We supply cabling to installers of office networks and want our own socket for the wall and panel end of four-pair cable. Please design an unshielded Cat5e RJ45 keystone jack, punched down at 90 degrees to the port.

1. Volume: 2,000,000 a year.
2. Plug: eight-position, to IEC 60603-7, with a body of 11.68 x 6.6 mm and contacts at 1.02 mm pitch. The standard's port is 11.91 x 6.83 mm, with latch notches 6.30 and 4.06 mm wide. A latched plug must hold against a pull of 50 N.
3. Contacts: at least 0.98 N on each, at most 20 milliohms of contact resistance, 750 matings.
4. Current: 1.5 A on all eight lines at room temperature, 1.0 A at 60 °C; 48 V in service, 1,000 V test between lines.
5. Near-end crosstalk: 43 dB or better at 100 MHz, for every combination of pairs.
6. Panel: keystone opening of 14.7 x 19.3 mm in plate 1.5 to 1.6 mm thick. The jack goes in from behind and is released by one finger with less than 20 N. Pushing a plug in at a slant must not free it from the panel.
7. Size: at most 19 mm wide, 25 mm high and 36 mm long.
8. Cable: solid 24 to 22 AWG wires (copper 0.51 to 0.64 mm, insulation 0.9 to 1.0 mm) in a jacket of 5 to 5.5 mm. Installers use a 110 tool, up to 100 N a wire, with the jack on a bench. A pull on the cable must not reach the wire joints.
9. Finished joints are covered against dust. The cover opens and shuts by hand, and must not shut the wrong way round.
10. Indoor use, -10 to +60 °C; plastics to UL 94 V-0.
11. The maker is a connector firm with moulding, stamping, machining, plating, soldering and assembly lines, and regular suppliers of metal strip, wire, resins, circuit boards, die castings, fasteners and packaging.

**Design reasoning**

**Where the length and height go**

The plug and the panel fix the front. Behind it I have to place eight wire joints, and the 36 mm length decides how. Blades that cut into the wires need about 3.5 mm of pitch: mine are 3.0 mm wide at the heel, which leaves 0.5 mm between two of them. A single row of eight spans 24.5 mm between its outer wires alone. Behind 14.3 mm of nose and neck that makes 38.8 mm, so it is out. Two rows of four fit in a block 18 mm long, and the jack comes to 32.4 mm. The rows stand 9.2 mm apart, with a 6.2 mm channel between them for the cable.

Next is the path from plug contact to wire. One stamping per line, with a spring at one end and a blade at the other, would save all the solder joints. But pair 3-6 straddles pair 4-5 in the plug, and to reach neighbouring blades by short paths the lines must cross, which a single flat lead frame cannot do. Cat5e also needs small capacitors between certain lines to cancel the plug's crosstalk. I therefore use a two-sided FR4 board, 1.2 mm thick. Its tracks, still to be laid out, will bring each pair to neighbouring blades, and copper fingers will form the capacitors.

The board cannot run under the port. There is 4.35 mm between the nose's inner floor and the port's floor, and the springs' hairpins are 3.2 mm high; with the board that is 4.4 mm before any solder tail. So the board starts 10.3 mm behind the front face. It lies low, and the wire towers with their cover rise above it to 20.7 mm. A board above the port would put the cover past 25 mm.

**Eight springs at 1.02 mm pitch**

The plug's blades press each spring down by about 0.5 to 1.4 mm. A plain cantilever as long as my arm, 7.6 mm, and 0.4 mm thick would see 1.5 x 0.4 x 1.4 / 7.6² = 1.45% strain, about 1,600 MPa in phosphor bronze. Spring-temper CuSn8 has 780 MPa proof. At 0.2 mm thick the stress halves, but the force falls to about 0.3 N. So the arm continues round a hairpin of 1.2 mm inside radius into a lower leg with about 10 mm free, and all three share the stroke.

The arm is 0.46 mm wide. The hairpin, where the moment is highest, is 0.66 mm wide; at 0.46 it would carry 43% more stress. This leaves 0.36 mm of air between neighbouring hairpins for the 1,000 V test. The arms rise at 25 degrees to stay clear of the plug's body, and their tips rest preloaded in a comb of 0.62 mm slots in the port's back wall. I estimate 1.24 N on a latched plug, with about 500 MPa in the hairpin.

If the springs were held only by their solder, every mating would load the joints. Instead their legs are moulded into a bar of glass-filled PBT, which stands the soldering heat. All eight are stamped side by side on one strip, gold plated and moulded in with only their tails bent; the hairpins are bent afterwards. The tails stand in two rows 1.5 mm apart, to make room for their holes. Two 1.0 mm pegs on the carrier reach 0.3 mm further down than the tails, so they find the board first.

**Cutting into the wire**

Each terminal is a phosphor bronze blade, 0.45 mm thick and tin plated, with a 0.38 mm slot. The copper is 0.13 to 0.26 mm wider, so the two arms stay spread. The wire sits about 4.6 mm above the slot's foot, and an arm about 1.0 mm wide pushes back with 110,000 x 0.45 x 1.0³ / (4 x 4.6³) = 127 N/mm. That gives 8 N on the thinnest wire and 17 N on the thickest, with about 590 MPa at the slot's foot, where the arm widens to 1.3 mm.

A punch of 100 N goes through the blade's seat into the board. The blade rows stand within 1 mm of the housing's ledges, so the board hardly bends. A keel under the tray takes the force to the bench; the panel latch's hook, 1.05 mm lower, folds up within its normal travel.

I would like the wire towers to be part of the housing. But the blades stand 9.4 mm above the board, and the tray has 4.1 mm between the board and its rim, so a finished insert could not slide in under fixed towers. The towers become a separate ABS block, lowered over the blades. Its slots pinch the insulation at 0.7 mm, and two jaws 4.3 mm apart squeeze the jacket, to keep a pull off the blades.

**Hooking into the panel**

A fixed lug on top and a sprung latch below hold the plate against two shoulders, with a gap of 1.7 mm. A separate metal clip would add a piece and an operation, so the latch is moulded on. It must bend about 1.25 mm at the hook. It is 18.1 mm long from hook to root and 2.0 mm thick at the root: 1.5 x 2.0 x 1.25 / 18.1² = 1.1% strain, about 26 MPa in ABS. At 9 mm long it would see over 4% and yield.

The latch's tip has 1.96 mm of room under the nose. It moves about 1.47 times as far as the latch does at the plate, and the opening already bends the latch by 0.18 mm, so the tip stops on the nose when the jack has sunk about 1.15 mm. The lug is 1.4 mm high and still hooked then.

**Moulds and assembly**

Housing, block and cover are injection moulded in V-0 ABS. The housing's port and latch gap draw to the front, and the room for the insert draws to the rear. The cover's two barbs are formed through small windows in its roof, so its mould needs no slides. The blades come from a progressive die, and the boards are made in panels.

1. Mould the carrier round the springs' legs and bend the hairpins.
2. Set the carrier on the board, press in the eight blades and solder all sixteen tails.
3. Lower the block over the blades.
4. Slide this insert into the housing from behind. Three barbs a side snap into the tray, and the spring tips duck under a sill and rise into the comb.
5. Test continuity and 1,000 V, then press the cover on.

**Against the brief**

- Volume: every piece is moulded, stamped or made in panels; not costed.
- Port: met. It is 11.91 x 6.83 mm at the back and opens by 0.08 mm towards the mouth for draft.
- 50 N pull: met by calculation. Two ledges 2.2 mm thick share it, at about 10 MPa in shear, where ABS yields at about 20.
- Contact force: to be tested. I estimate 1.07 N on the lowest plug blade allowed, and 0.98 N if the strip is also 0.01 mm thin, so there is no margin there. With a plug pushed to its stop the hairpin reaches 750 to 780 MPa, right at proof. A six-position plug would overbend contacts 1 and 8 and leave a small set. The springs must therefore be made wider before release, the hairpins most, and the force left after such a set worked out.
- Contact resistance and 750 matings: to be tested, on gold-plated springs.
- Current: to be tested. I estimate a 37 K rise in the metal with all eight lines at 1.5 A.
- 1,000 V: to be tested.
- Crosstalk: to be tested. The tracks and capacitors are still to be laid out and tuned, and the worst plug may miss 43 dB. Until it passes too, the board's layout stays open.
- Panel: fit met by calculation. The nose is at most 14.6 mm wide, in an opening of 14.7 mm. Release takes about 12 N if pressed just behind the plate, and about 18 N with the fingertip's middle 5 mm behind it. That is too near 20 N to call met on an assumed stiffness: the sum must be redone for the ABS grade chosen, and the latch thinned if it fails. The slanting push is to be tested: the latch's tip stops on the nose with only 0.25 mm of the lug still hooked, and a hard push can bend the latch further. A thicker tip, which stops sooner, has to be worked out first.
- Size: met, at 16.6 wide, 21.95 high and 32.4 mm long.
- Wire grip: to be tested. I estimate 8 to 17 N.
- Punching: to be tested. The blade's seat puts about 300 MPa on the board, high for FR4, though the solder helps. The seat must be widened as far as the springs' pads allow.
- Cable pull: to be tested.
- Cover: a reversed one stops on the jaws 0.8 mm short of shut, so that is met. Opening by hand is to be tested. It covers the joints against settling dust, as its roof windows end about 0.5 mm short of the nearest blades, but with these and the wire notches open it is not sealed against fine dust or water.
- V-0: not shown yet. The resins are specified as V-0, but a rating holds only down to a stated thickness, so we must pick grades that keep it at 0.8 mm, in the carrier's cheeks and in the housing's walls beside the block's barbs, and have a test house judge the comb's 0.4 mm teeth. Use from -10 to +60 °C: to be tested.

design.py (build123d, millimetres) builds the pieces and their assembly, and ends with product, the parts list, where each made piece names the folder of its shop programs. Its other words: bodies: what moves as one, the first standing still; joins: how the copies of a body hold; joints: a tree, each at 0 in the pose drawn; holds_by: the pair that keeps a setting, or hand, or load; flexible: thin and springy; order: each copy with the way it comes from, and how far; show: about six seconds of the product at work; stands: false if it is held, hung or bolted down; mounted: what a wall, door or bench holds; comes_out: pulls right out; bends: pressed aside as the other moves; limbs: a latch, tab or flap that bends as part of its piece; yearly: how many are made in a year; spec: the ratings, loads, sizes and flows of such a product; tools: tool points with their payload.

FILE: design.py
"""Cat5e RJ45 keystone jack with 110 punch-down terminals. The port faces -y."""
from math import copysign, cos, radians, sin, tan

from build123d import *


DRAFT, PLAY, SLACK, EDGE_R, WALL = 0.5, 0.1, 0.25, 0.3, 1.1
LENGTH = 32.4

NOSE_W, NOSE_H, NOSE_L, NOSE_Z, NOSE_R, NOSE_BEVEL = 14.6, 16.1, 11, 12.5, 0.4, 0.7
NOSE_TOP, NOSE_BOTTOM = NOSE_Z + NOSE_H / 2, NOSE_Z - NOSE_H / 2
HOOK_Y, SHOULDER_Y, SHOULDER_L, SHOULDER_TOP = 7.9, 9.6, 1.9, 15.7
LUG_W, LUG_TOP_W, LUG_H, LUG_Y, LUG_LAND = 10.4, 9.8, 1.4, 5.3, 0.9
LATCH_W, LATCH_T, LATCH_TIP_Y, LATCH_TIP_T, HOOK_H, HOOK_LAND = 10, 1.5, 4.3, 0.4, 1.05, 0.4
ROOT_Y, ROOT_L, ROOT_T = 26, 1.8, 2  # root of the latch

# RJ45 jack mate, IEC 60603-7
PORT_W, PORT_H, PORT_Z, PORT_DEPTH, PORT_DRAFT, LEAD_IN = 11.91, 6.83, 9.85, 8.7, 0.25, 0.2
STEP_W, STEP_H, KEY_W, KEY_H, STOP_H, RECESS_D = 6.3, 8.4, 4.06, 9.7, 4.8, 1.2
CATCH_L = 2.2
PITCH, SPRING_W, GUIDE_W = 1.02, 0.46, 0.62
PIN_X = [(4.5 - pin) * PITCH for pin in range(1, 9)]

# Tray
TRAY_W, TRAY_BOTTOM, TRAY_STEP, TRAY_TOP, SLOPE_END = 16.6, 2.1, 9.5, 11.2, 14.2
NECK_GAP, NICK_Y, NICK_L, NICK_H, NICK_D = 6.6, 30.6, 1.4, 1.1, 0.6
PARTING_Z, LIP_T, FLOOR_Z, CHANNEL_W, KEEL_W = 9, 1.3, 5.5, 12, 14.3
COMB_D, COMB_L, COMB_W, COMB_BOTTOM, SILL_D, SILL_Z = 1, 2.3, 9, 10.2, 1.5, 11.3
BEVEL_D, BEVEL_H = 1.2, 1.7  # of the comb's teeth, so that they fill

# Board
BOARD_W, BOARD_T, BOARD_Z, BOARD_Y, BOARD_L = 12.2, 1.2, 5.9, 10.3, 20.7
BOARD_TOP = BOARD_Z + BOARD_T
TAIL_ROWS, TAIL_OUT, SPRING_HOLE, BLADE_HOLE = (14.2, 15.7), 0.3, 0.85, 0.9
PEG_HOLE, PEG_X, PEG_Y = 1.1, 4.95, 1.2

# Contact carrier
CARRIER_W, CARRIER_H, TUB_W = 10.4, 2.5, 8.8
BAR_Y, BAR_END, BAR_W, FOOT_H = 13, 16.7, 8.4, 1.3
PEG_D, PEG_L = 1, 1.8  # the pegs enter the board 0.3 before the springs' tails

# Contact springs: a tail, a falling leg, a wide hairpin and a straight arm, with heights from the board's top.
# Each arm is preloaded against the comb, and presses on a latched plug with the 0.98 N or more of IEC 60603-7
SPRING_T, ARM_L = 0.4, 7.6
RISE = 25
FALL, BEND_R, HAIRPIN_R, HAIRPIN_Y, HAIRPIN_Z = 12, 0.8, 1.2, 3.1, 0.6
HAIRPIN_W, TAPER_L = 0.66, 0.6
TAIL_BEVEL, TAIL_POINT = 0.1, 0.3
PRESET = 4  # degrees that the hairpin stands open before it is fitted
COMB_TOP = BOARD_TOP + HAIRPIN_Z + (HAIRPIN_R + SPRING_T) * cos(radians(RISE)) + ARM_L * sin(radians(RISE))

# Terminal block, with heights from the board's top. 110 punch-down mate, 24 to 22 AWG
BLOCK_L, DECK_Z, DECK_TOP = 18, TRAY_TOP - BOARD_TOP, 5.8
BLOCK_Y, NECK_END = LENGTH - BLOCK_L / 2, LENGTH - BLOCK_L - PLAY
ROW_X, TOWER_W, TOWER_H, POINT_H, POINT_LAND = 4.6, 3, 5.9, 1.9, 0.5
PAIR_Y, WIRE_PITCH, SLOT_FLOOR, PINCH_W, PINCH_H = 4.35, 3.5, 0.6, 0.7, 0.6
SLOT_TOP, SLOT_W = 1.45, 1.35  # wider inside the blades, for ribs of the cap that fill
JAW_GAP, JAW_H = 4.3, 4.2  # for a jacket of 5 to 5.5
WIRE_Y = [pair + side * WIRE_PITCH / 2 for pair in (-PAIR_Y, PAIR_Y) for side in (-1, 1)]
TERMINALS = [(x, y) for x in (ROW_X, -ROW_X) for y in WIRE_Y]
DETENT_W, DETENT_Z, DETENT_D, DETENT_RAMP = 2, 1.4, 0.45, 0.7
WAIST_W, FOOT_W, BARB_Y, BARB_L, BARB_H, BARB_D = 12, 13.4, (-2.6, 2.4, 7.4), 1.8, 1.6, 0.45

# IDC terminals
BLADE_W, BLADE_T = 2.4, 0.45
BLADE_H, BLADE_R, BLADE_TIP, HEEL_W, HEEL_H = 9.4, 0.2, 2.1, 3, 3.8
SEAT_W, RELIEF_H = 1.6, 1.2  # the heel is cut away beside its seat, clear of the springs' bare pads
BLADE_TAIL = 0.85  # 0.06 over its hole across corners: pressed in, it stands true while it is soldered
GRIP_W, GRIP_Z, MOUTH_W, MOUTH_H, FUNNEL_H = 0.38, 1.7, 1.4, 1, 0.5
HOLLOW_X, HOLLOW_L = ROW_X + BLADE_T / 2 + PLAY, BLOCK_L - 2 * WALL - 3 * PLAY

# Cap
CAP_H, CAP_R, ROOF_T = 7.8, 1.5, 1.7
SKIRT_T = 1.1
NOTCH_W, NOTCH_H, PRY_H = 1.3, 1.9, 0.6
GROOVE_X, GROOVE_L, GROOVE_W, GROOVE_D = 2.6, 13.6, 2.2, 0.35
WINDOW_L, WINDOW_W, TONGUE_W = 1.6, 1, 6
RIB_W, RIB_T, WIRE_D, CABLE_D, TONGUE_Z = 1.2, 1.2, 0.9, 5.5, 3.4
SKIRT_X, ROOF_Z, TONGUE_Y = NOSE_W / 2 - SKIRT_T, CAP_H - ROOF_T, (BLOCK_L - WALL) / 2 - PLAY

# Holes in the board
SPRING_PADS = [(x, TAIL_ROWS[k % 2] - BOARD_Y) for k, x in enumerate(PIN_X)]
BLADE_PADS = [(x, BLOCK_Y + y - BOARD_Y) for x, y in TERMINALS]
PEGS = [(-PEG_X, PEG_Y), (PEG_X, PEG_Y)]

BASE = (Align.CENTER, Align.MIN)
ON = (Align.CENTER, Align.CENTER, Align.MIN)


def across(y):
    """The upright sketch plane at y, in x and z; it faces the front."""
    return Plane.XZ.offset(-y)


def make_port():
    """The room for the plug, with the two steps for its latch and the comb for the spring tips."""
    with BuildPart() as port:
        with BuildSketch(across(PORT_DEPTH)) as mouth, Locations((0, PORT_Z)):
            Rectangle(PORT_W, PORT_H, align=BASE)
            Rectangle(STEP_W, STEP_H, align=BASE)
        extrude(amount=PORT_DEPTH, taper=-PORT_DRAFT)
        # over the stop, a recess takes the plug's nose
        with BuildSketch(across(PORT_DEPTH)):
            add(mouth.sketch_local)
            Rectangle(NOSE_W, PORT_Z + STOP_H, align=BASE, mode=Mode.SUBTRACT)
        extrude(amount=-RECESS_D)
        with BuildSketch(across(CATCH_L)), Locations((0, PORT_Z)):
            Rectangle(KEY_W, KEY_H, align=BASE)
        extrude(amount=CATCH_L)
        # the comb's slots are flared below, run on under the sill, and follow the tips over their whole stroke
        with BuildSketch(across(PORT_DEPTH)), Locations([(x, COMB_BOTTOM) for x in PIN_X]):
            Rectangle(GUIDE_W, SILL_Z - COMB_BOTTOM, align=BASE)
            Trapezoid(PITCH - PLAY, EDGE_R, 60, align=BASE)
        extrude(amount=-COMB_L)
        with BuildSketch(*[Plane.YZ.offset(x) for x in PIN_X]), Locations((PORT_DEPTH, 0)):
            Polygon((0, SILL_Z), (SILL_D, SILL_Z), (COMB_D, COMB_TOP), (0, COMB_TOP), align=None)
        extrude(amount=GUIDE_W / 2, both=True)
        with BuildSketch(Plane.YZ), Locations((PORT_DEPTH, COMB_BOTTOM)):
            Polygon((0, 0), (BEVEL_D, 0), (0, BEVEL_H), align=None)
        extrude(amount=COMB_W / 2, both=True)
    return port.part


def make_tunnel():
    """The rooms that open to the rear."""
    with BuildPart() as tunnel:
        # for the carrier and the solder tails
        with BuildSketch(across(LIP_T)), Locations((0, FLOOR_Z)):
            Rectangle(CARRIER_W + 2 * PLAY, PORT_Z - FLOOR_Z, align=BASE)
        extrude(amount=LIP_T - LENGTH, taper=-DRAFT)
        # guides, straight so that the board lies on its ledges all along
        with BuildSketch(across(LIP_T)), Locations((0, BOARD_Z)):
            Rectangle(BOARD_W + 2 * PLAY, BOARD_T + FOOT_H + SLACK, align=BASE)
        extrude(amount=LIP_T - LENGTH)
        with BuildSketch(across(NECK_END)), Locations((0, BOARD_TOP)):
            Rectangle(FOOT_W + 2 * PLAY, FOOT_H + SLACK, align=BASE)
            Rectangle(WAIST_W + 2 * PLAY, DECK_Z, align=BASE)
        extrude(amount=NECK_END - LENGTH)
        # grooves for the ends of the carrier's pegs
        with BuildSketch(across(BOARD_Y)), Locations([(x, BOARD_TOP - PEG_L - PLAY) for x, _ in PEGS]):
            Rectangle(PEG_D + 2 * PLAY, PEG_L, align=BASE)
        extrude(amount=BOARD_Y - LENGTH)
        # the springs duck under the sill on their way in, and rise into the comb
        with BuildSketch(Plane.YZ):
            sill = PORT_DEPTH + COMB_L
            Polygon((PORT_DEPTH, BOARD_TOP), (NECK_END, BOARD_TOP), (NECK_END, COMB_TOP + PLAY), (sill + WALL, COMB_TOP),
                    (sill, SILL_Z), (sill, COMB_BOTTOM), (PORT_DEPTH, COMB_BOTTOM), align=None)
        extrude(amount=COMB_W / 2, both=True)
        # behind the catches the plug's latch rises
        with BuildSketch(across(CATCH_L)), Locations((0, PORT_Z + STEP_H)):
            Rectangle(STEP_W, KEY_H - STEP_H, align=BASE)
        extrude(amount=CATCH_L - NOSE_L, taper=-DRAFT)
    return tunnel.part


def make_housing():
    deck, port, tunnel = BOARD_TOP + DECK_TOP, make_port(), make_tunnel()
    with BuildPart() as housing:
        # tray and shoulders
        with BuildSketch(Plane.XY.offset(PARTING_Z)) as plan, Locations((0, SHOULDER_Y)):
            RectangleRounded(TRAY_W, LENGTH - SHOULDER_Y, NOSE_R, align=BASE)
        extrude(amount=TRAY_BOTTOM - PARTING_Z, taper=DRAFT)
        extrude(plan.sketch, TRAY_STEP - PARTING_Z, taper=3 * DRAFT)
        fillet(edges().group_by(Axis.Z)[0] + edges().group_by(Axis.Z)[-1], EDGE_R)
        with BuildSketch(Plane.XY.offset(PARTING_Z)), Locations((0, SHOULDER_Y)), GridLocations(TRAY_W - TOWER_W, 0, 2, 1):
            RectangleRounded(TOWER_W, SHOULDER_L, NOSE_R, align=BASE)
        extrude(amount=SHOULDER_TOP - PARTING_Z, taper=DRAFT)
        fillet(edges().group_by(Axis.Z)[-1], EDGE_R)
        # a keel, level with the latch, stands on the bench while the wires are punched down
        with BuildSketch(across(SLOPE_END)), Locations((0, TRAY_BOTTOM)):
            Trapezoid(KEEL_W, TRAY_BOTTOM - HOOK_H, 60, rotation=180, align=BASE)
        extrude(amount=SLOPE_END + NOSE_R - LENGTH)
        with BuildSketch(Plane.YZ):
            foot = SHOULDER_Y + (SLOPE_END - SHOULDER_Y) * NOSE_BOTTOM / (NOSE_BOTTOM - TRAY_BOTTOM)
            Polygon((SHOULDER_Y, NOSE_BOTTOM), (SHOULDER_Y, 0), (foot, 0), align=None)
        extrude(amount=TRAY_W, both=True, mode=Mode.SUBTRACT)
        with Locations([(side * TRAY_W / 2, NICK_Y, TRAY_BOTTOM) for side in (-1, 1)]):
            Box(2 * NICK_D, NICK_L, NICK_H, align=ON, mode=Mode.SUBTRACT)
        with Locations((0, (NOSE_L + LENGTH) / 2, PARTING_Z)):
            Box(NOSE_W, LENGTH - NOSE_L, TRAY_TOP - PARTING_Z, align=ON)
        # underside: a channel for the latch and a cored pocket
        with BuildSketch(across(ROOT_Y)):
            Rectangle(CHANNEL_W, NOSE_BOTTOM - 3 * PLAY, align=BASE)
        extrude(amount=ROOT_Y, taper=-DRAFT, mode=Mode.SUBTRACT)
        with BuildSketch(), Locations((0, ROOT_Y + ROOT_L)):
            RectangleRounded(CHANNEL_W, LENGTH - NOSE_R - WALL - ROOT_Y - ROOT_L, 2 * EDGE_R, align=BASE)
        extrude(amount=NOSE_BOTTOM - 4 * PLAY, mode=Mode.SUBTRACT)
        # nose
        with BuildSketch(across(NOSE_L)), Locations((0, NOSE_Z)):
            RectangleRounded(NOSE_W, NOSE_H, NOSE_R)
        extrude(amount=NOSE_L, taper=DRAFT)
        fillet(faces().sort_by(Axis.Y)[0].edges(), LEAD_IN)
        with BuildSketch(Plane.YZ):
            Polygon((NOSE_L - NOSE_BEVEL, NOSE_TOP), (NOSE_L, deck + TOWER_H), (NOSE_L, NOSE_TOP), align=None)
        extrude(amount=NOSE_W, both=True, mode=Mode.SUBTRACT)
        # neck, with the section of the terminal block
        with Locations((0, (NOSE_L + NECK_END) / 2, TRAY_TOP)):
            Box(NOSE_W, NECK_END - NOSE_L, deck - TRAY_TOP, align=ON)
        with BuildSketch(across(NOSE_L)):
            with Locations((0, deck)):
                Trapezoid(2 * ROW_X + TOWER_W, TOWER_H, 90 - DRAFT, align=BASE)
            fillet(vertices().group_by(Axis.Y)[-1], CAP_R - SKIRT_T)
            with Locations((0, COMB_TOP + WALL + PLAY)):
                Rectangle(NECK_GAP, TOWER_H, align=BASE, mode=Mode.SUBTRACT)
        extrude(amount=NOSE_L - NECK_END)
        # fixed lug, with a crisp edge where it catches
        with BuildSketch(Plane.XY.offset(NOSE_TOP - PLAY)), Locations((0, LUG_Y)):
            Rectangle(LUG_W, HOOK_Y - LUG_Y, align=BASE)
        with BuildSketch(Plane.XY.offset(NOSE_TOP + LUG_H)), Locations((0, HOOK_Y - LUG_LAND)):
            Rectangle(LUG_TOP_W, LUG_LAND, align=BASE)
        loft(ruled=True)
        fillet([edge for edge in edges() if edge.center().Z > NOSE_TOP + PLAY and edge.center().Y < HOOK_Y - PLAY], EDGE_R)
        # mounting latch
        with BuildSketch(Plane.YZ):
            top, back = HOOK_H + LATCH_T, ROOT_Y + ROOT_L
            Polygon((LATCH_TIP_Y, top), (LATCH_TIP_Y, top - LATCH_TIP_T), (HOOK_Y - HOOK_LAND, 0), (HOOK_Y, 0), (HOOK_Y, HOOK_H),
                    (back, HOOK_H), (back, NOSE_BOTTOM), (ROOT_Y, NOSE_BOTTOM), (ROOT_Y, HOOK_H + ROOT_T), align=None)
            fillet(vertices().group_by(Axis.X)[0], LEAD_IN)
            fillet(vertices().sort_by_distance((ROOT_Y, HOOK_H + ROOT_T))[0], 2 * EDGE_R)
        extrude(amount=LATCH_W / 2, both=True)
        # port and tunnel
        add(port, mode=Mode.SUBTRACT)
        chamfer(faces().sort_by(Axis.Y)[0].inner_wires()[0].edges(), LEAD_IN)
        add(tunnel, mode=Mode.SUBTRACT)
        # seats for the block's barbs
        with Locations([(0, BLOCK_Y + y - BARB_L / 2, TRAY_TOP - BARB_H - PLAY) for y in BARB_Y]):
            Box(WAIST_W + 2 * BARB_D + PLAY, BARB_L + 2 * PLAY, BARB_H + PLAY, align=ON, mode=Mode.SUBTRACT)
    return housing.part


def make_springs():
    """All eight contacts, as they lie in the carrier."""
    kinds = make_short_spring(), make_long_spring()
    return Compound([Location((x, TAIL_ROWS[k % 2], 0)) * kinds[k % 2] for k, x in enumerate(PIN_X)])


def make_carrier_outside():
    with BuildPart() as carrier:
        # two cheeks: they stand on the housing's ledges, and their feet run under its rails
        with BuildSketch(across(NECK_END)):
            Rectangle(CARRIER_W, CARRIER_H, align=BASE)
            Rectangle(BOARD_W, FOOT_H, align=BASE)
        extrude(amount=NECK_END - LIP_T - PLAY)
        with BuildSketch(across(BOARD_Y - PLAY)), Locations((0, -BOARD_T)):
            Rectangle(BOARD_W, BOARD_T, align=BASE)
        extrude(amount=BOARD_Y - LIP_T - 2 * PLAY)
        with BuildSketch(across(BAR_Y)):
            Rectangle(TUB_W, 2 * CARRIER_H)
        extrude(amount=BAR_Y, mode=Mode.SUBTRACT)
        # the bar is moulded round the legs, so that it sets their height and the solder bears no load
        with BuildSketch(across(BAR_END)):
            Rectangle(BAR_W, CARRIER_H, align=BASE)
        extrude(amount=BAR_END - NECK_END)
        # pegs that locate it on the board
        with BuildSketch(), Locations([(x, BOARD_Y + y) for x, y in PEGS]):
            Circle(PEG_D / 2)
        extrude(amount=-PEG_L)
        chamfer(edges().filter_by(GeomType.CIRCLE).group_by(Axis.Z)[0], LEAD_IN)
    return carrier.part


def make_carrier():
    outside, springs = make_carrier_outside(), make_springs()
    with BuildPart() as carrier:
        add(outside)
        add(springs, mode=Mode.SUBTRACT)
    return carrier.part


def spring_path(tail_y):
    """From the tail on: the straight lengths, and the bends between them as (angle, inside radius)."""
    fall, middle = radians(FALL), HAIRPIN_R + SPRING_T / 2
    leg = (tail_y - HAIRPIN_Y - middle * sin(fall)) / cos(fall)
    tail = TAIL_OUT + BOARD_T + HAIRPIN_Z - middle * cos(fall) + leg * sin(fall)
    corner = (BEND_R + SPRING_T / 2) * tan(radians(90 + FALL) / 2)
    return [tail - corner, leg - corner, ARM_L], [(90 + FALL, BEND_R), (RISE - FALL - 180, HAIRPIN_R)]


def make_spring(tail_y):
    straights, bends = spring_path(tail_y)
    with BuildPart() as spring:
        with BuildSketch(Plane.YZ):
            with BuildLine():
                run = PolarLine((0, -BOARD_T - TAIL_OUT), straights[0], 90)
                for (angle, radius), length in zip(bends, straights[1:]):
                    arc = JernArc(run @ 1, run % 1, radius + SPRING_T / 2, angle)
                    run = Line(arc @ 1, arc @ 1 + (arc % 1) * length)
            trace(line_width=SPRING_T)
        extrude(amount=HAIRPIN_W / 2, both=True)
        # only the hairpin keeps the full width
        with BuildSketch(Plane(Location((0, HAIRPIN_Y - tail_y, HAIRPIN_Z), ((RISE + FALL) / 2, 0, 0)))):
            Polygon((HAIRPIN_W / 2, 0), (HAIRPIN_W / 2, tail_y), (SPRING_W / 2, tail_y), (SPRING_W / 2, TAPER_L), align=None)
            mirror(about=Plane.YZ)
        extrude(amount=ARM_L, both=True, mode=Mode.SUBTRACT)
        # a point leads the tail into the mould and the board
        end = faces().sort_by(Axis.Z)[0]
        chamfer(end.edges(), TAIL_BEVEL, TAIL_POINT, reference=end)
    return spring.part


def make_short_spring():
    return make_spring(TAIL_ROWS[0])


def make_long_spring():
    return make_spring(TAIL_ROWS[1])


def make_board():
    with BuildPart() as board:
        with BuildSketch():
            Rectangle(BOARD_W, BOARD_L, align=BASE)
            for places, d in ((SPRING_PADS, SPRING_HOLE), (BLADE_PADS, BLADE_HOLE), (PEGS, PEG_HOLE)):
                with Locations(places):
                    Circle(d / 2, mode=Mode.SUBTRACT)
        extrude(amount=BOARD_T)
    return board.part


def make_idc_terminal():
    with BuildPart() as blade:
        with BuildSketch():
            # the arms taper, so that they have room to spread in their slit
            Polygon((-BLADE_W / 2, HEEL_H), (BLADE_W / 2, HEEL_H), (BLADE_TIP / 2, BLADE_H), (-BLADE_TIP / 2, BLADE_H), align=None)
            fillet(vertices().group_by(Axis.Y)[-1], BLADE_R)
            Polygon((-SEAT_W / 2, 0), (SEAT_W / 2, 0), (HEEL_W / 2, RELIEF_H), (HEEL_W / 2, HEEL_H),
                    (-HEEL_W / 2, HEEL_H), (-HEEL_W / 2, RELIEF_H), align=None)
            fillet(vertices().group_by(Axis.X)[0] + vertices().group_by(Axis.X)[-1], BLADE_R)
            RectangleRounded(BLADE_TAIL, 2 * (BOARD_T + TAIL_OUT), BLADE_R)
            # the V mouth cuts the insulation; the arms grip the copper with 8 to 17 N
            with Locations((0, BLADE_H)):
                SlotOverall(2 * (BLADE_H - GRIP_Z), GRIP_W, rotation=90, mode=Mode.SUBTRACT)
                Polygon((-MOUTH_W / 2, 0), (-GRIP_W / 2, -MOUTH_H), (GRIP_W / 2, -MOUTH_H), (MOUTH_W / 2, 0), align=None, mode=Mode.SUBTRACT)
        extrude(amount=BLADE_T)
    return blade.part

def make_terminal_block():
    with BuildPart() as block:
        # deck
        with BuildSketch(Plane.XZ), Locations((0, DECK_Z)):
            RectangleRounded(NOSE_W, DECK_TOP - DECK_Z, EDGE_R, align=BASE)
        extrude(amount=BLOCK_L / 2, both=True)
        # hollow waist with feet and barbs for the tray, and a lip behind the board
        with BuildSketch(Plane.XY.offset(DECK_Z)):
            Rectangle(WAIST_W, BLOCK_L)
        extrude(amount=-DECK_Z, taper=DRAFT)
        Box(FOOT_W, BLOCK_L - 2 * EDGE_R, FOOT_H, align=ON)
        with BuildSketch(Plane.XY.offset(DECK_Z)):
            Rectangle(2 * HOLLOW_X, HOLLOW_L)
        extrude(amount=-DECK_Z, taper=-DRAFT, mode=Mode.SUBTRACT)
        chamfer(faces().sort_by(Axis.Z)[0].inner_wires()[0].edges().filter_by(Axis.Y), EDGE_R)
        with Locations((0, -HOLLOW_L / 2, 0)):  # a gap for the carrier's bar
            Box(BAR_W + 2 * SLACK, BLOCK_L / 2, CARRIER_H + PLAY, align=ON, mode=Mode.SUBTRACT)
        with Locations((0, (BLOCK_L - WALL - 2 * PLAY) / 2, FLOOR_Z - BOARD_TOP)):
            Box(CARRIER_W, WALL, BOARD_TOP - FLOOR_Z, align=ON)
        with BuildSketch(Plane.XY.offset(DECK_Z)):
            with Locations([(WAIST_W / 2, y) for y in BARB_Y]):
                Polygon((-PLAY, -BARB_L), (BARB_D, -EDGE_R), (BARB_D, 0), (-PLAY, 0), align=None)
            mirror(about=Plane.YZ)
        extrude(amount=-BARB_H)
        # two rows of towers; a point between its wire slots splits each pair
        with BuildSketch(Plane.XY.offset(DECK_TOP)), GridLocations(2 * ROW_X, 0, 2, 1):
            Rectangle(TOWER_W, BLOCK_L)
        extrude(amount=TOWER_H, taper=DRAFT)
        # the slots pinch the insulation: outside the blades as soon as a wire is laid in, inside them once it is punched down
        with BuildSketch(Plane.YZ.shift_origin((0, PAIR_Y, DECK_TOP))):
            y, lip = WIRE_PITCH / 2, TOWER_H - POINT_H
            Polygon((y - SLOT_FLOOR / 2, 0), (y + SLOT_FLOOR / 2, 0), (y + PINCH_W / 2, PINCH_H), (y + (PINCH_W + PLAY) / 2, lip), (y + SLOT_TOP / 2, TOWER_H),
                    (POINT_LAND / 2, TOWER_H), (y - (PINCH_W + PLAY) / 2, lip), (y - PINCH_W / 2, PINCH_H), align=None)
            mirror(about=Plane.YZ)
        slots = extrude(amount=NOSE_W / 2, both=True, mode=Mode.SUBTRACT)
        mirror(slots, Plane.XZ, mode=Mode.SUBTRACT)
        with BuildSketch(Plane.YZ), Locations([(y, DECK_TOP) for y in WIRE_Y]):
            Polygon((-PINCH_W / 2, PINCH_H), (PINCH_W / 2, PINCH_H), (SLOT_W / 2, 2 * PINCH_H), (SLOT_TOP / 2, TOWER_H),
                    (-SLOT_TOP / 2, TOWER_H), (-SLOT_W / 2, 2 * PINCH_H), align=None)
        extrude(amount=ROW_X, both=True, mode=Mode.SUBTRACT)
        # two jaws squeeze the cable's jacket, and keep a cap that is the wrong way round from shutting
        with BuildSketch(Plane.XY.offset(DECK_TOP)), Locations((0, TONGUE_Y)), GridLocations(JAW_GAP + TOWER_W / 2, 0, 2, 1):
            Rectangle(TOWER_W / 2, WALL)
        extrude(amount=JAW_H, taper=DRAFT)
        chamfer(edges(Select.LAST).filter_by(Axis.Y).group_by(Axis.Z)[-1].sort_by(lambda edge: abs(edge.center().X))[:2], DETENT_RAMP)
        # slits for the blades, and the opening in the cable channel
        with BuildSketch(Plane.XY.offset(DECK_Z)):
            with Locations(TERMINALS):
                Rectangle(BLADE_T + 2 * PLAY, BLADE_W + 2 * PLAY)
            Rectangle(TONGUE_W, DETENT_W)
        extrude(amount=DECK_TOP + TOWER_H - DECK_Z, taper=-DRAFT, mode=Mode.SUBTRACT)
        # funnels lead the blades in
        with BuildSketch(Plane.XY.offset(DECK_Z)), Locations([(x - copysign(EDGE_R / 2, x), y) for x, y in TERMINALS]):
            Rectangle(BLADE_T + 2 * PLAY + EDGE_R, HEEL_W + 2 * PLAY)
        extrude(amount=FUNNEL_H, taper=30, mode=Mode.SUBTRACT)
        # detents for the cap, each under a ramp
        with BuildSketch(Plane.XZ):
            x, z = SKIRT_X - DETENT_D - PLAY, DECK_TOP + DETENT_Z
            Polygon((x, DECK_TOP), (SKIRT_X, DECK_TOP), (SKIRT_X, z + DETENT_RAMP + PLAY), (x, z - PLAY / 2), align=None)
            Polygon((SKIRT_X, z + DETENT_RAMP), (SKIRT_X, DECK_TOP + TOWER_H), (x, DECK_TOP + TOWER_H), align=None)
            mirror(about=Plane.YZ)
        extrude(amount=DETENT_W / 2, both=True, mode=Mode.SUBTRACT)
    return block.part


def make_windows():
    """Through these the cap's barbs are moulded."""
    with BuildPart() as windows:
        with BuildSketch(Plane.XY.offset(DETENT_Z)), GridLocations(2 * SKIRT_X - WINDOW_W - PLAY / 2, 0, 2, 1):
            Rectangle(WINDOW_W, WINDOW_L)
        extrude(amount=CAP_H, taper=-DRAFT)
    return windows.part


def make_cap():
    windows = make_windows()
    with BuildPart() as cap:
        with BuildSketch():
            Rectangle(NOSE_W, BLOCK_L)
        extrude(amount=CAP_H, taper=DRAFT)
        fillet(edges().filter_by(Axis.Y).group_by(Axis.Z)[-1], CAP_R)
        fillet(faces().sort_by(Axis.Z)[-1].edges().filter_by(Axis.X), EDGE_R)
        with BuildSketch(Plane.XZ):
            Trapezoid(2 * SKIRT_X, ROOF_Z, 90 - DRAFT, align=BASE)
            fillet(vertices().group_by(Axis.Y)[-1], EDGE_R)
        extrude(amount=BLOCK_L, both=True, mode=Mode.SUBTRACT)
        # wire notches, and a gap to pry it off by
        with BuildSketch(Plane.YZ):
            with Locations([(y, 0) for y in WIRE_Y]):
                SlotOverall(2 * NOTCH_H, NOTCH_W, rotation=90)
            Rectangle(2 * WIRE_Y[2], 2 * PRY_H)
        extrude(amount=NOSE_W, both=True, mode=Mode.SUBTRACT)
        # tongues locate it in the cable channel; the rear one is arched over the cable and its jaws
        with BuildSketch(Plane.XY.offset(ROOF_Z)), GridLocations(0, 2 * TONGUE_Y, 1, 2):
            Rectangle(TONGUE_W, WALL)
        extrude(amount=TONGUE_Z - ROOF_Z)
        with BuildSketch(across(BLOCK_L / 2)):
            Rectangle(TONGUE_W, JAW_H + PLAY, align=BASE)
            Circle(CABLE_D / 2, align=BASE)
        extrude(amount=2 * WALL, mode=Mode.SUBTRACT)
        # a rib holds each wire down in its pinch
        with BuildSketch(Plane.XY.offset(ROOF_Z)):
            with Locations([(side * (ROW_X - BLADE_T / 2 - 1.5 * PLAY - RIB_W / 2), y) for side in (-1, 1) for y in WIRE_Y]):
                Rectangle(RIB_W, RIB_T)
        extrude(amount=WIRE_D - ROOF_Z, taper=DRAFT)
        chamfer(edges(Select.LAST).group_by(Axis.Z)[0].filter_by(Axis.X), LEAD_IN)
        # barbs, ramped both ways
        add(windows, mode=Mode.SUBTRACT)
        with BuildSketch(Plane.XZ):
            Polygon((SKIRT_X, PRY_H), (SKIRT_X, DETENT_Z + DETENT_RAMP), (SKIRT_X - DETENT_D, DETENT_Z), align=None)
            mirror(about=Plane.YZ)
        extrude(amount=WINDOW_L / 2, both=True)
        # finger grooves
        r = (GROOVE_W ** 2 / 4 + GROOVE_D ** 2) / (2 * GROOVE_D)
        with BuildSketch(Plane.XY.offset(CAP_H + r - GROOVE_D)), Locations((GROOVE_X, 0)):
            SlotCenterToCenter(GROOVE_L - GROOVE_W, 2 * r, rotation=90)
            Rectangle(r, 2 * GROOVE_L, align=(Align.MIN, Align.CENTER), mode=Mode.SUBTRACT)
        groove = revolve(axis=Axis((GROOVE_X, 0, CAP_H + r - GROOVE_D), (0, 1, 0)), mode=Mode.SUBTRACT)
        mirror(groove, Plane.YZ, mode=Mode.SUBTRACT)
    return cap.part


if __name__ == "__main__":
    housing, carrier, board, block, cap = make_housing(), make_carrier(), make_board(), make_terminal_block(), make_cap()
    short_spring, long_spring, blade = make_short_spring(), make_long_spring(), make_idc_terminal()
    assembly = Compound(children=[
        Location((0, 0, 0)) * housing,  # Housing-1
        Location((0, BOARD_Y, BOARD_Z)) * board,  # Board-1
        Location((0, 0, BOARD_TOP)) * carrier,  # Carrier-1
        *[Location((x, TAIL_ROWS[0], BOARD_TOP)) * short_spring for x in PIN_X[0::2]],  # Short contact spring
        *[Location((x, TAIL_ROWS[1], BOARD_TOP)) * long_spring for x in PIN_X[1::2]],  # Long contact spring
        *[Location((x - BLADE_T / 2, BLOCK_Y + y, BOARD_TOP), (90, 90, 0)) * blade for x, y in TERMINALS],  # IDC terminal
        Location((0, BLOCK_Y, BOARD_TOP)) * block,  # Terminal block-1
        Location((0, BLOCK_Y, BOARD_TOP + DECK_TOP)) * cap,  # Cap-1
    ])

SPRINGS = [f"{kind} contact spring-{n}" for n in range(1, 5) for kind in ("Short", "Long")]
BLADES = [f"IDC terminal-{n}" for n in range(1, 9)]
LATCH_BEND, ARM_BEND = 5.2, 8.5
product = {
    "name": "Cat5e RJ45 keystone jack",
    "yearly": 2000000,
    "pieces": {
        "Housing": {"folder": "housing", "material": "ABS V0", "finish": "white plastic"},
        "Board": {"folder": "board", "material": "FR4", "finish": "black plastic"},
        "Carrier": {"folder": "carrier", "material": "PBT-GF30 V0", "finish": "black plastic"},
        # the springs and the terminals are of spring-temper CuSn8 strip, 780 MPa proof or more
        "Short contact spring": {"folder": "short_spring", "material": "phosphor bronze", "finish": "gold", "flexible": True},
        "Long contact spring": {"folder": "long_spring", "material": "phosphor bronze", "finish": "gold", "flexible": True},
        "IDC terminal": {"folder": "idc_terminal", "material": "phosphor bronze", "finish": "tin"},
        "Terminal block": {"folder": "terminal_block", "material": "ABS V0", "finish": "white plastic"},
        # only the cap's two skirts spring
        "Cap": {"folder": "cap", "material": "ABS V0", "finish": "white plastic", "flexible": True},
    },
    "bodies": {"jack": ["Housing-1"], "cap": ["Cap-1"]},
    "joins": [["Terminal block-1", "Housing-1", "snap"],
              *[[copy, "Carrier-1", "overmould"] for copy in SPRINGS],
              *[[copy, "Board-1", "solder"] for copy in SPRINGS + BLADES]],
    "joints": [{"name": "cap", "type": "slide", "on": "jack", "moves": "cap", "at": [0, BLOCK_Y, NOSE_TOP], "axis": [0, 0, 1], "range": [0, 10],
                "comes_out": True, "holds_by": ["Cap-1", "Terminal block-1"]}],
    "bends": [["Cap-1", "Terminal block-1"]],
    "limbs": [{"name": "latch", "of": "Housing-1", "box": [[-LATCH_W / 2 - PLAY, 0, -1], [LATCH_W / 2 + PLAY, ROOT_Y - 2 * EDGE_R, NOSE_BOTTOM - 1]],
               "at": [0, ROOT_Y - 2 * EDGE_R, HOOK_H + ROOT_T / 2], "axis": [-1, 0, 0], "range": [0, LATCH_BEND]},
              # a plug's stroke, which arm, hairpin and leg share
              *[{"name": f"contact {k + 1}", "of": copy, "box": [[-1, -TAIL_ROWS[k % 2], HAIRPIN_Z + EDGE_R], [1, PORT_DEPTH + COMB_D - PLAY - TAIL_ROWS[k % 2], COMB_TOP]],
                 "at": [PIN_X[k], HAIRPIN_Y - HAIRPIN_R - SPRING_T / 2, BOARD_TOP + HAIRPIN_Z + EDGE_R], "axis": [-1, 0, 0], "range": [0, ARM_BEND]} for k, copy in enumerate(SPRINGS)]],
    "order": [
        {"put": ["Housing-1"]},
        {"group": "contacts", "steps": [{"put": SPRINGS}, {"put": ["Carrier-1"], "from": [0, 0, -1], "travel": 8}]},
        {"group": "insert", "steps": [
            {"put": ["Board-1"]},
            {"put": ["@contacts"], "from": [0, 0, 1], "travel": 8},
            {"put": BLADES, "from": [0, 0, 1], "travel": 5},
            {"put": ["Terminal block-1"], "from": [0, 0, 1], "travel": 14}]},
        {"put": ["@insert"], "from": [0, 1, 0], "travel": LENGTH},
        {"put": ["Cap-1"], "from": [0, 0, 1], "travel": 10}],
    "show": [{"move": {"cap": 10}, "seconds": 1.3}, {"move": {"cap": 0}, "seconds": 1.3},
             {"move": {"latch": LATCH_BEND}, "seconds": 0.8}, {"move": {"latch": 0}, "seconds": 0.8},
             *[{"move": {f"contact {pin}": angle for pin in range(1, 9)}, "seconds": 1} for angle in (ARM_BEND, 0)]],
    "stands": False, "mounted": ["Housing-1"],
    "spec": {"mates": [["Housing-1", "keystone jack"], ["Housing-1", "RJ45 jack"]],
             # it is tilted off its fixed lug as it is pulled, and wiring a new one takes a 110 tool
             "swap": {"pull": [0, 1, 0], "grip": "Housing-1", "release": "latch", "tools": False},
             "size": [TRAY_W, LENGTH, NOSE_TOP + LUG_H], "grams": 7, "volts": 48,
             # the pull on a latched plug, and punching a wire down
             "loads": [{"on": "Housing-1", "newtons": 50, "way": [0, -1, 0], "at": [(KEY_W + STEP_W) / 4, CATCH_L, PORT_Z + (STEP_H + KEY_H) / 2]},
                       {"on": BLADES[0], "newtons": 100, "way": [0, 0, -1]}],
             "amps": {SPRINGS[0]: 1.5, SPRINGS[1]: 1.5, BLADES[0]: 1.5}},
}
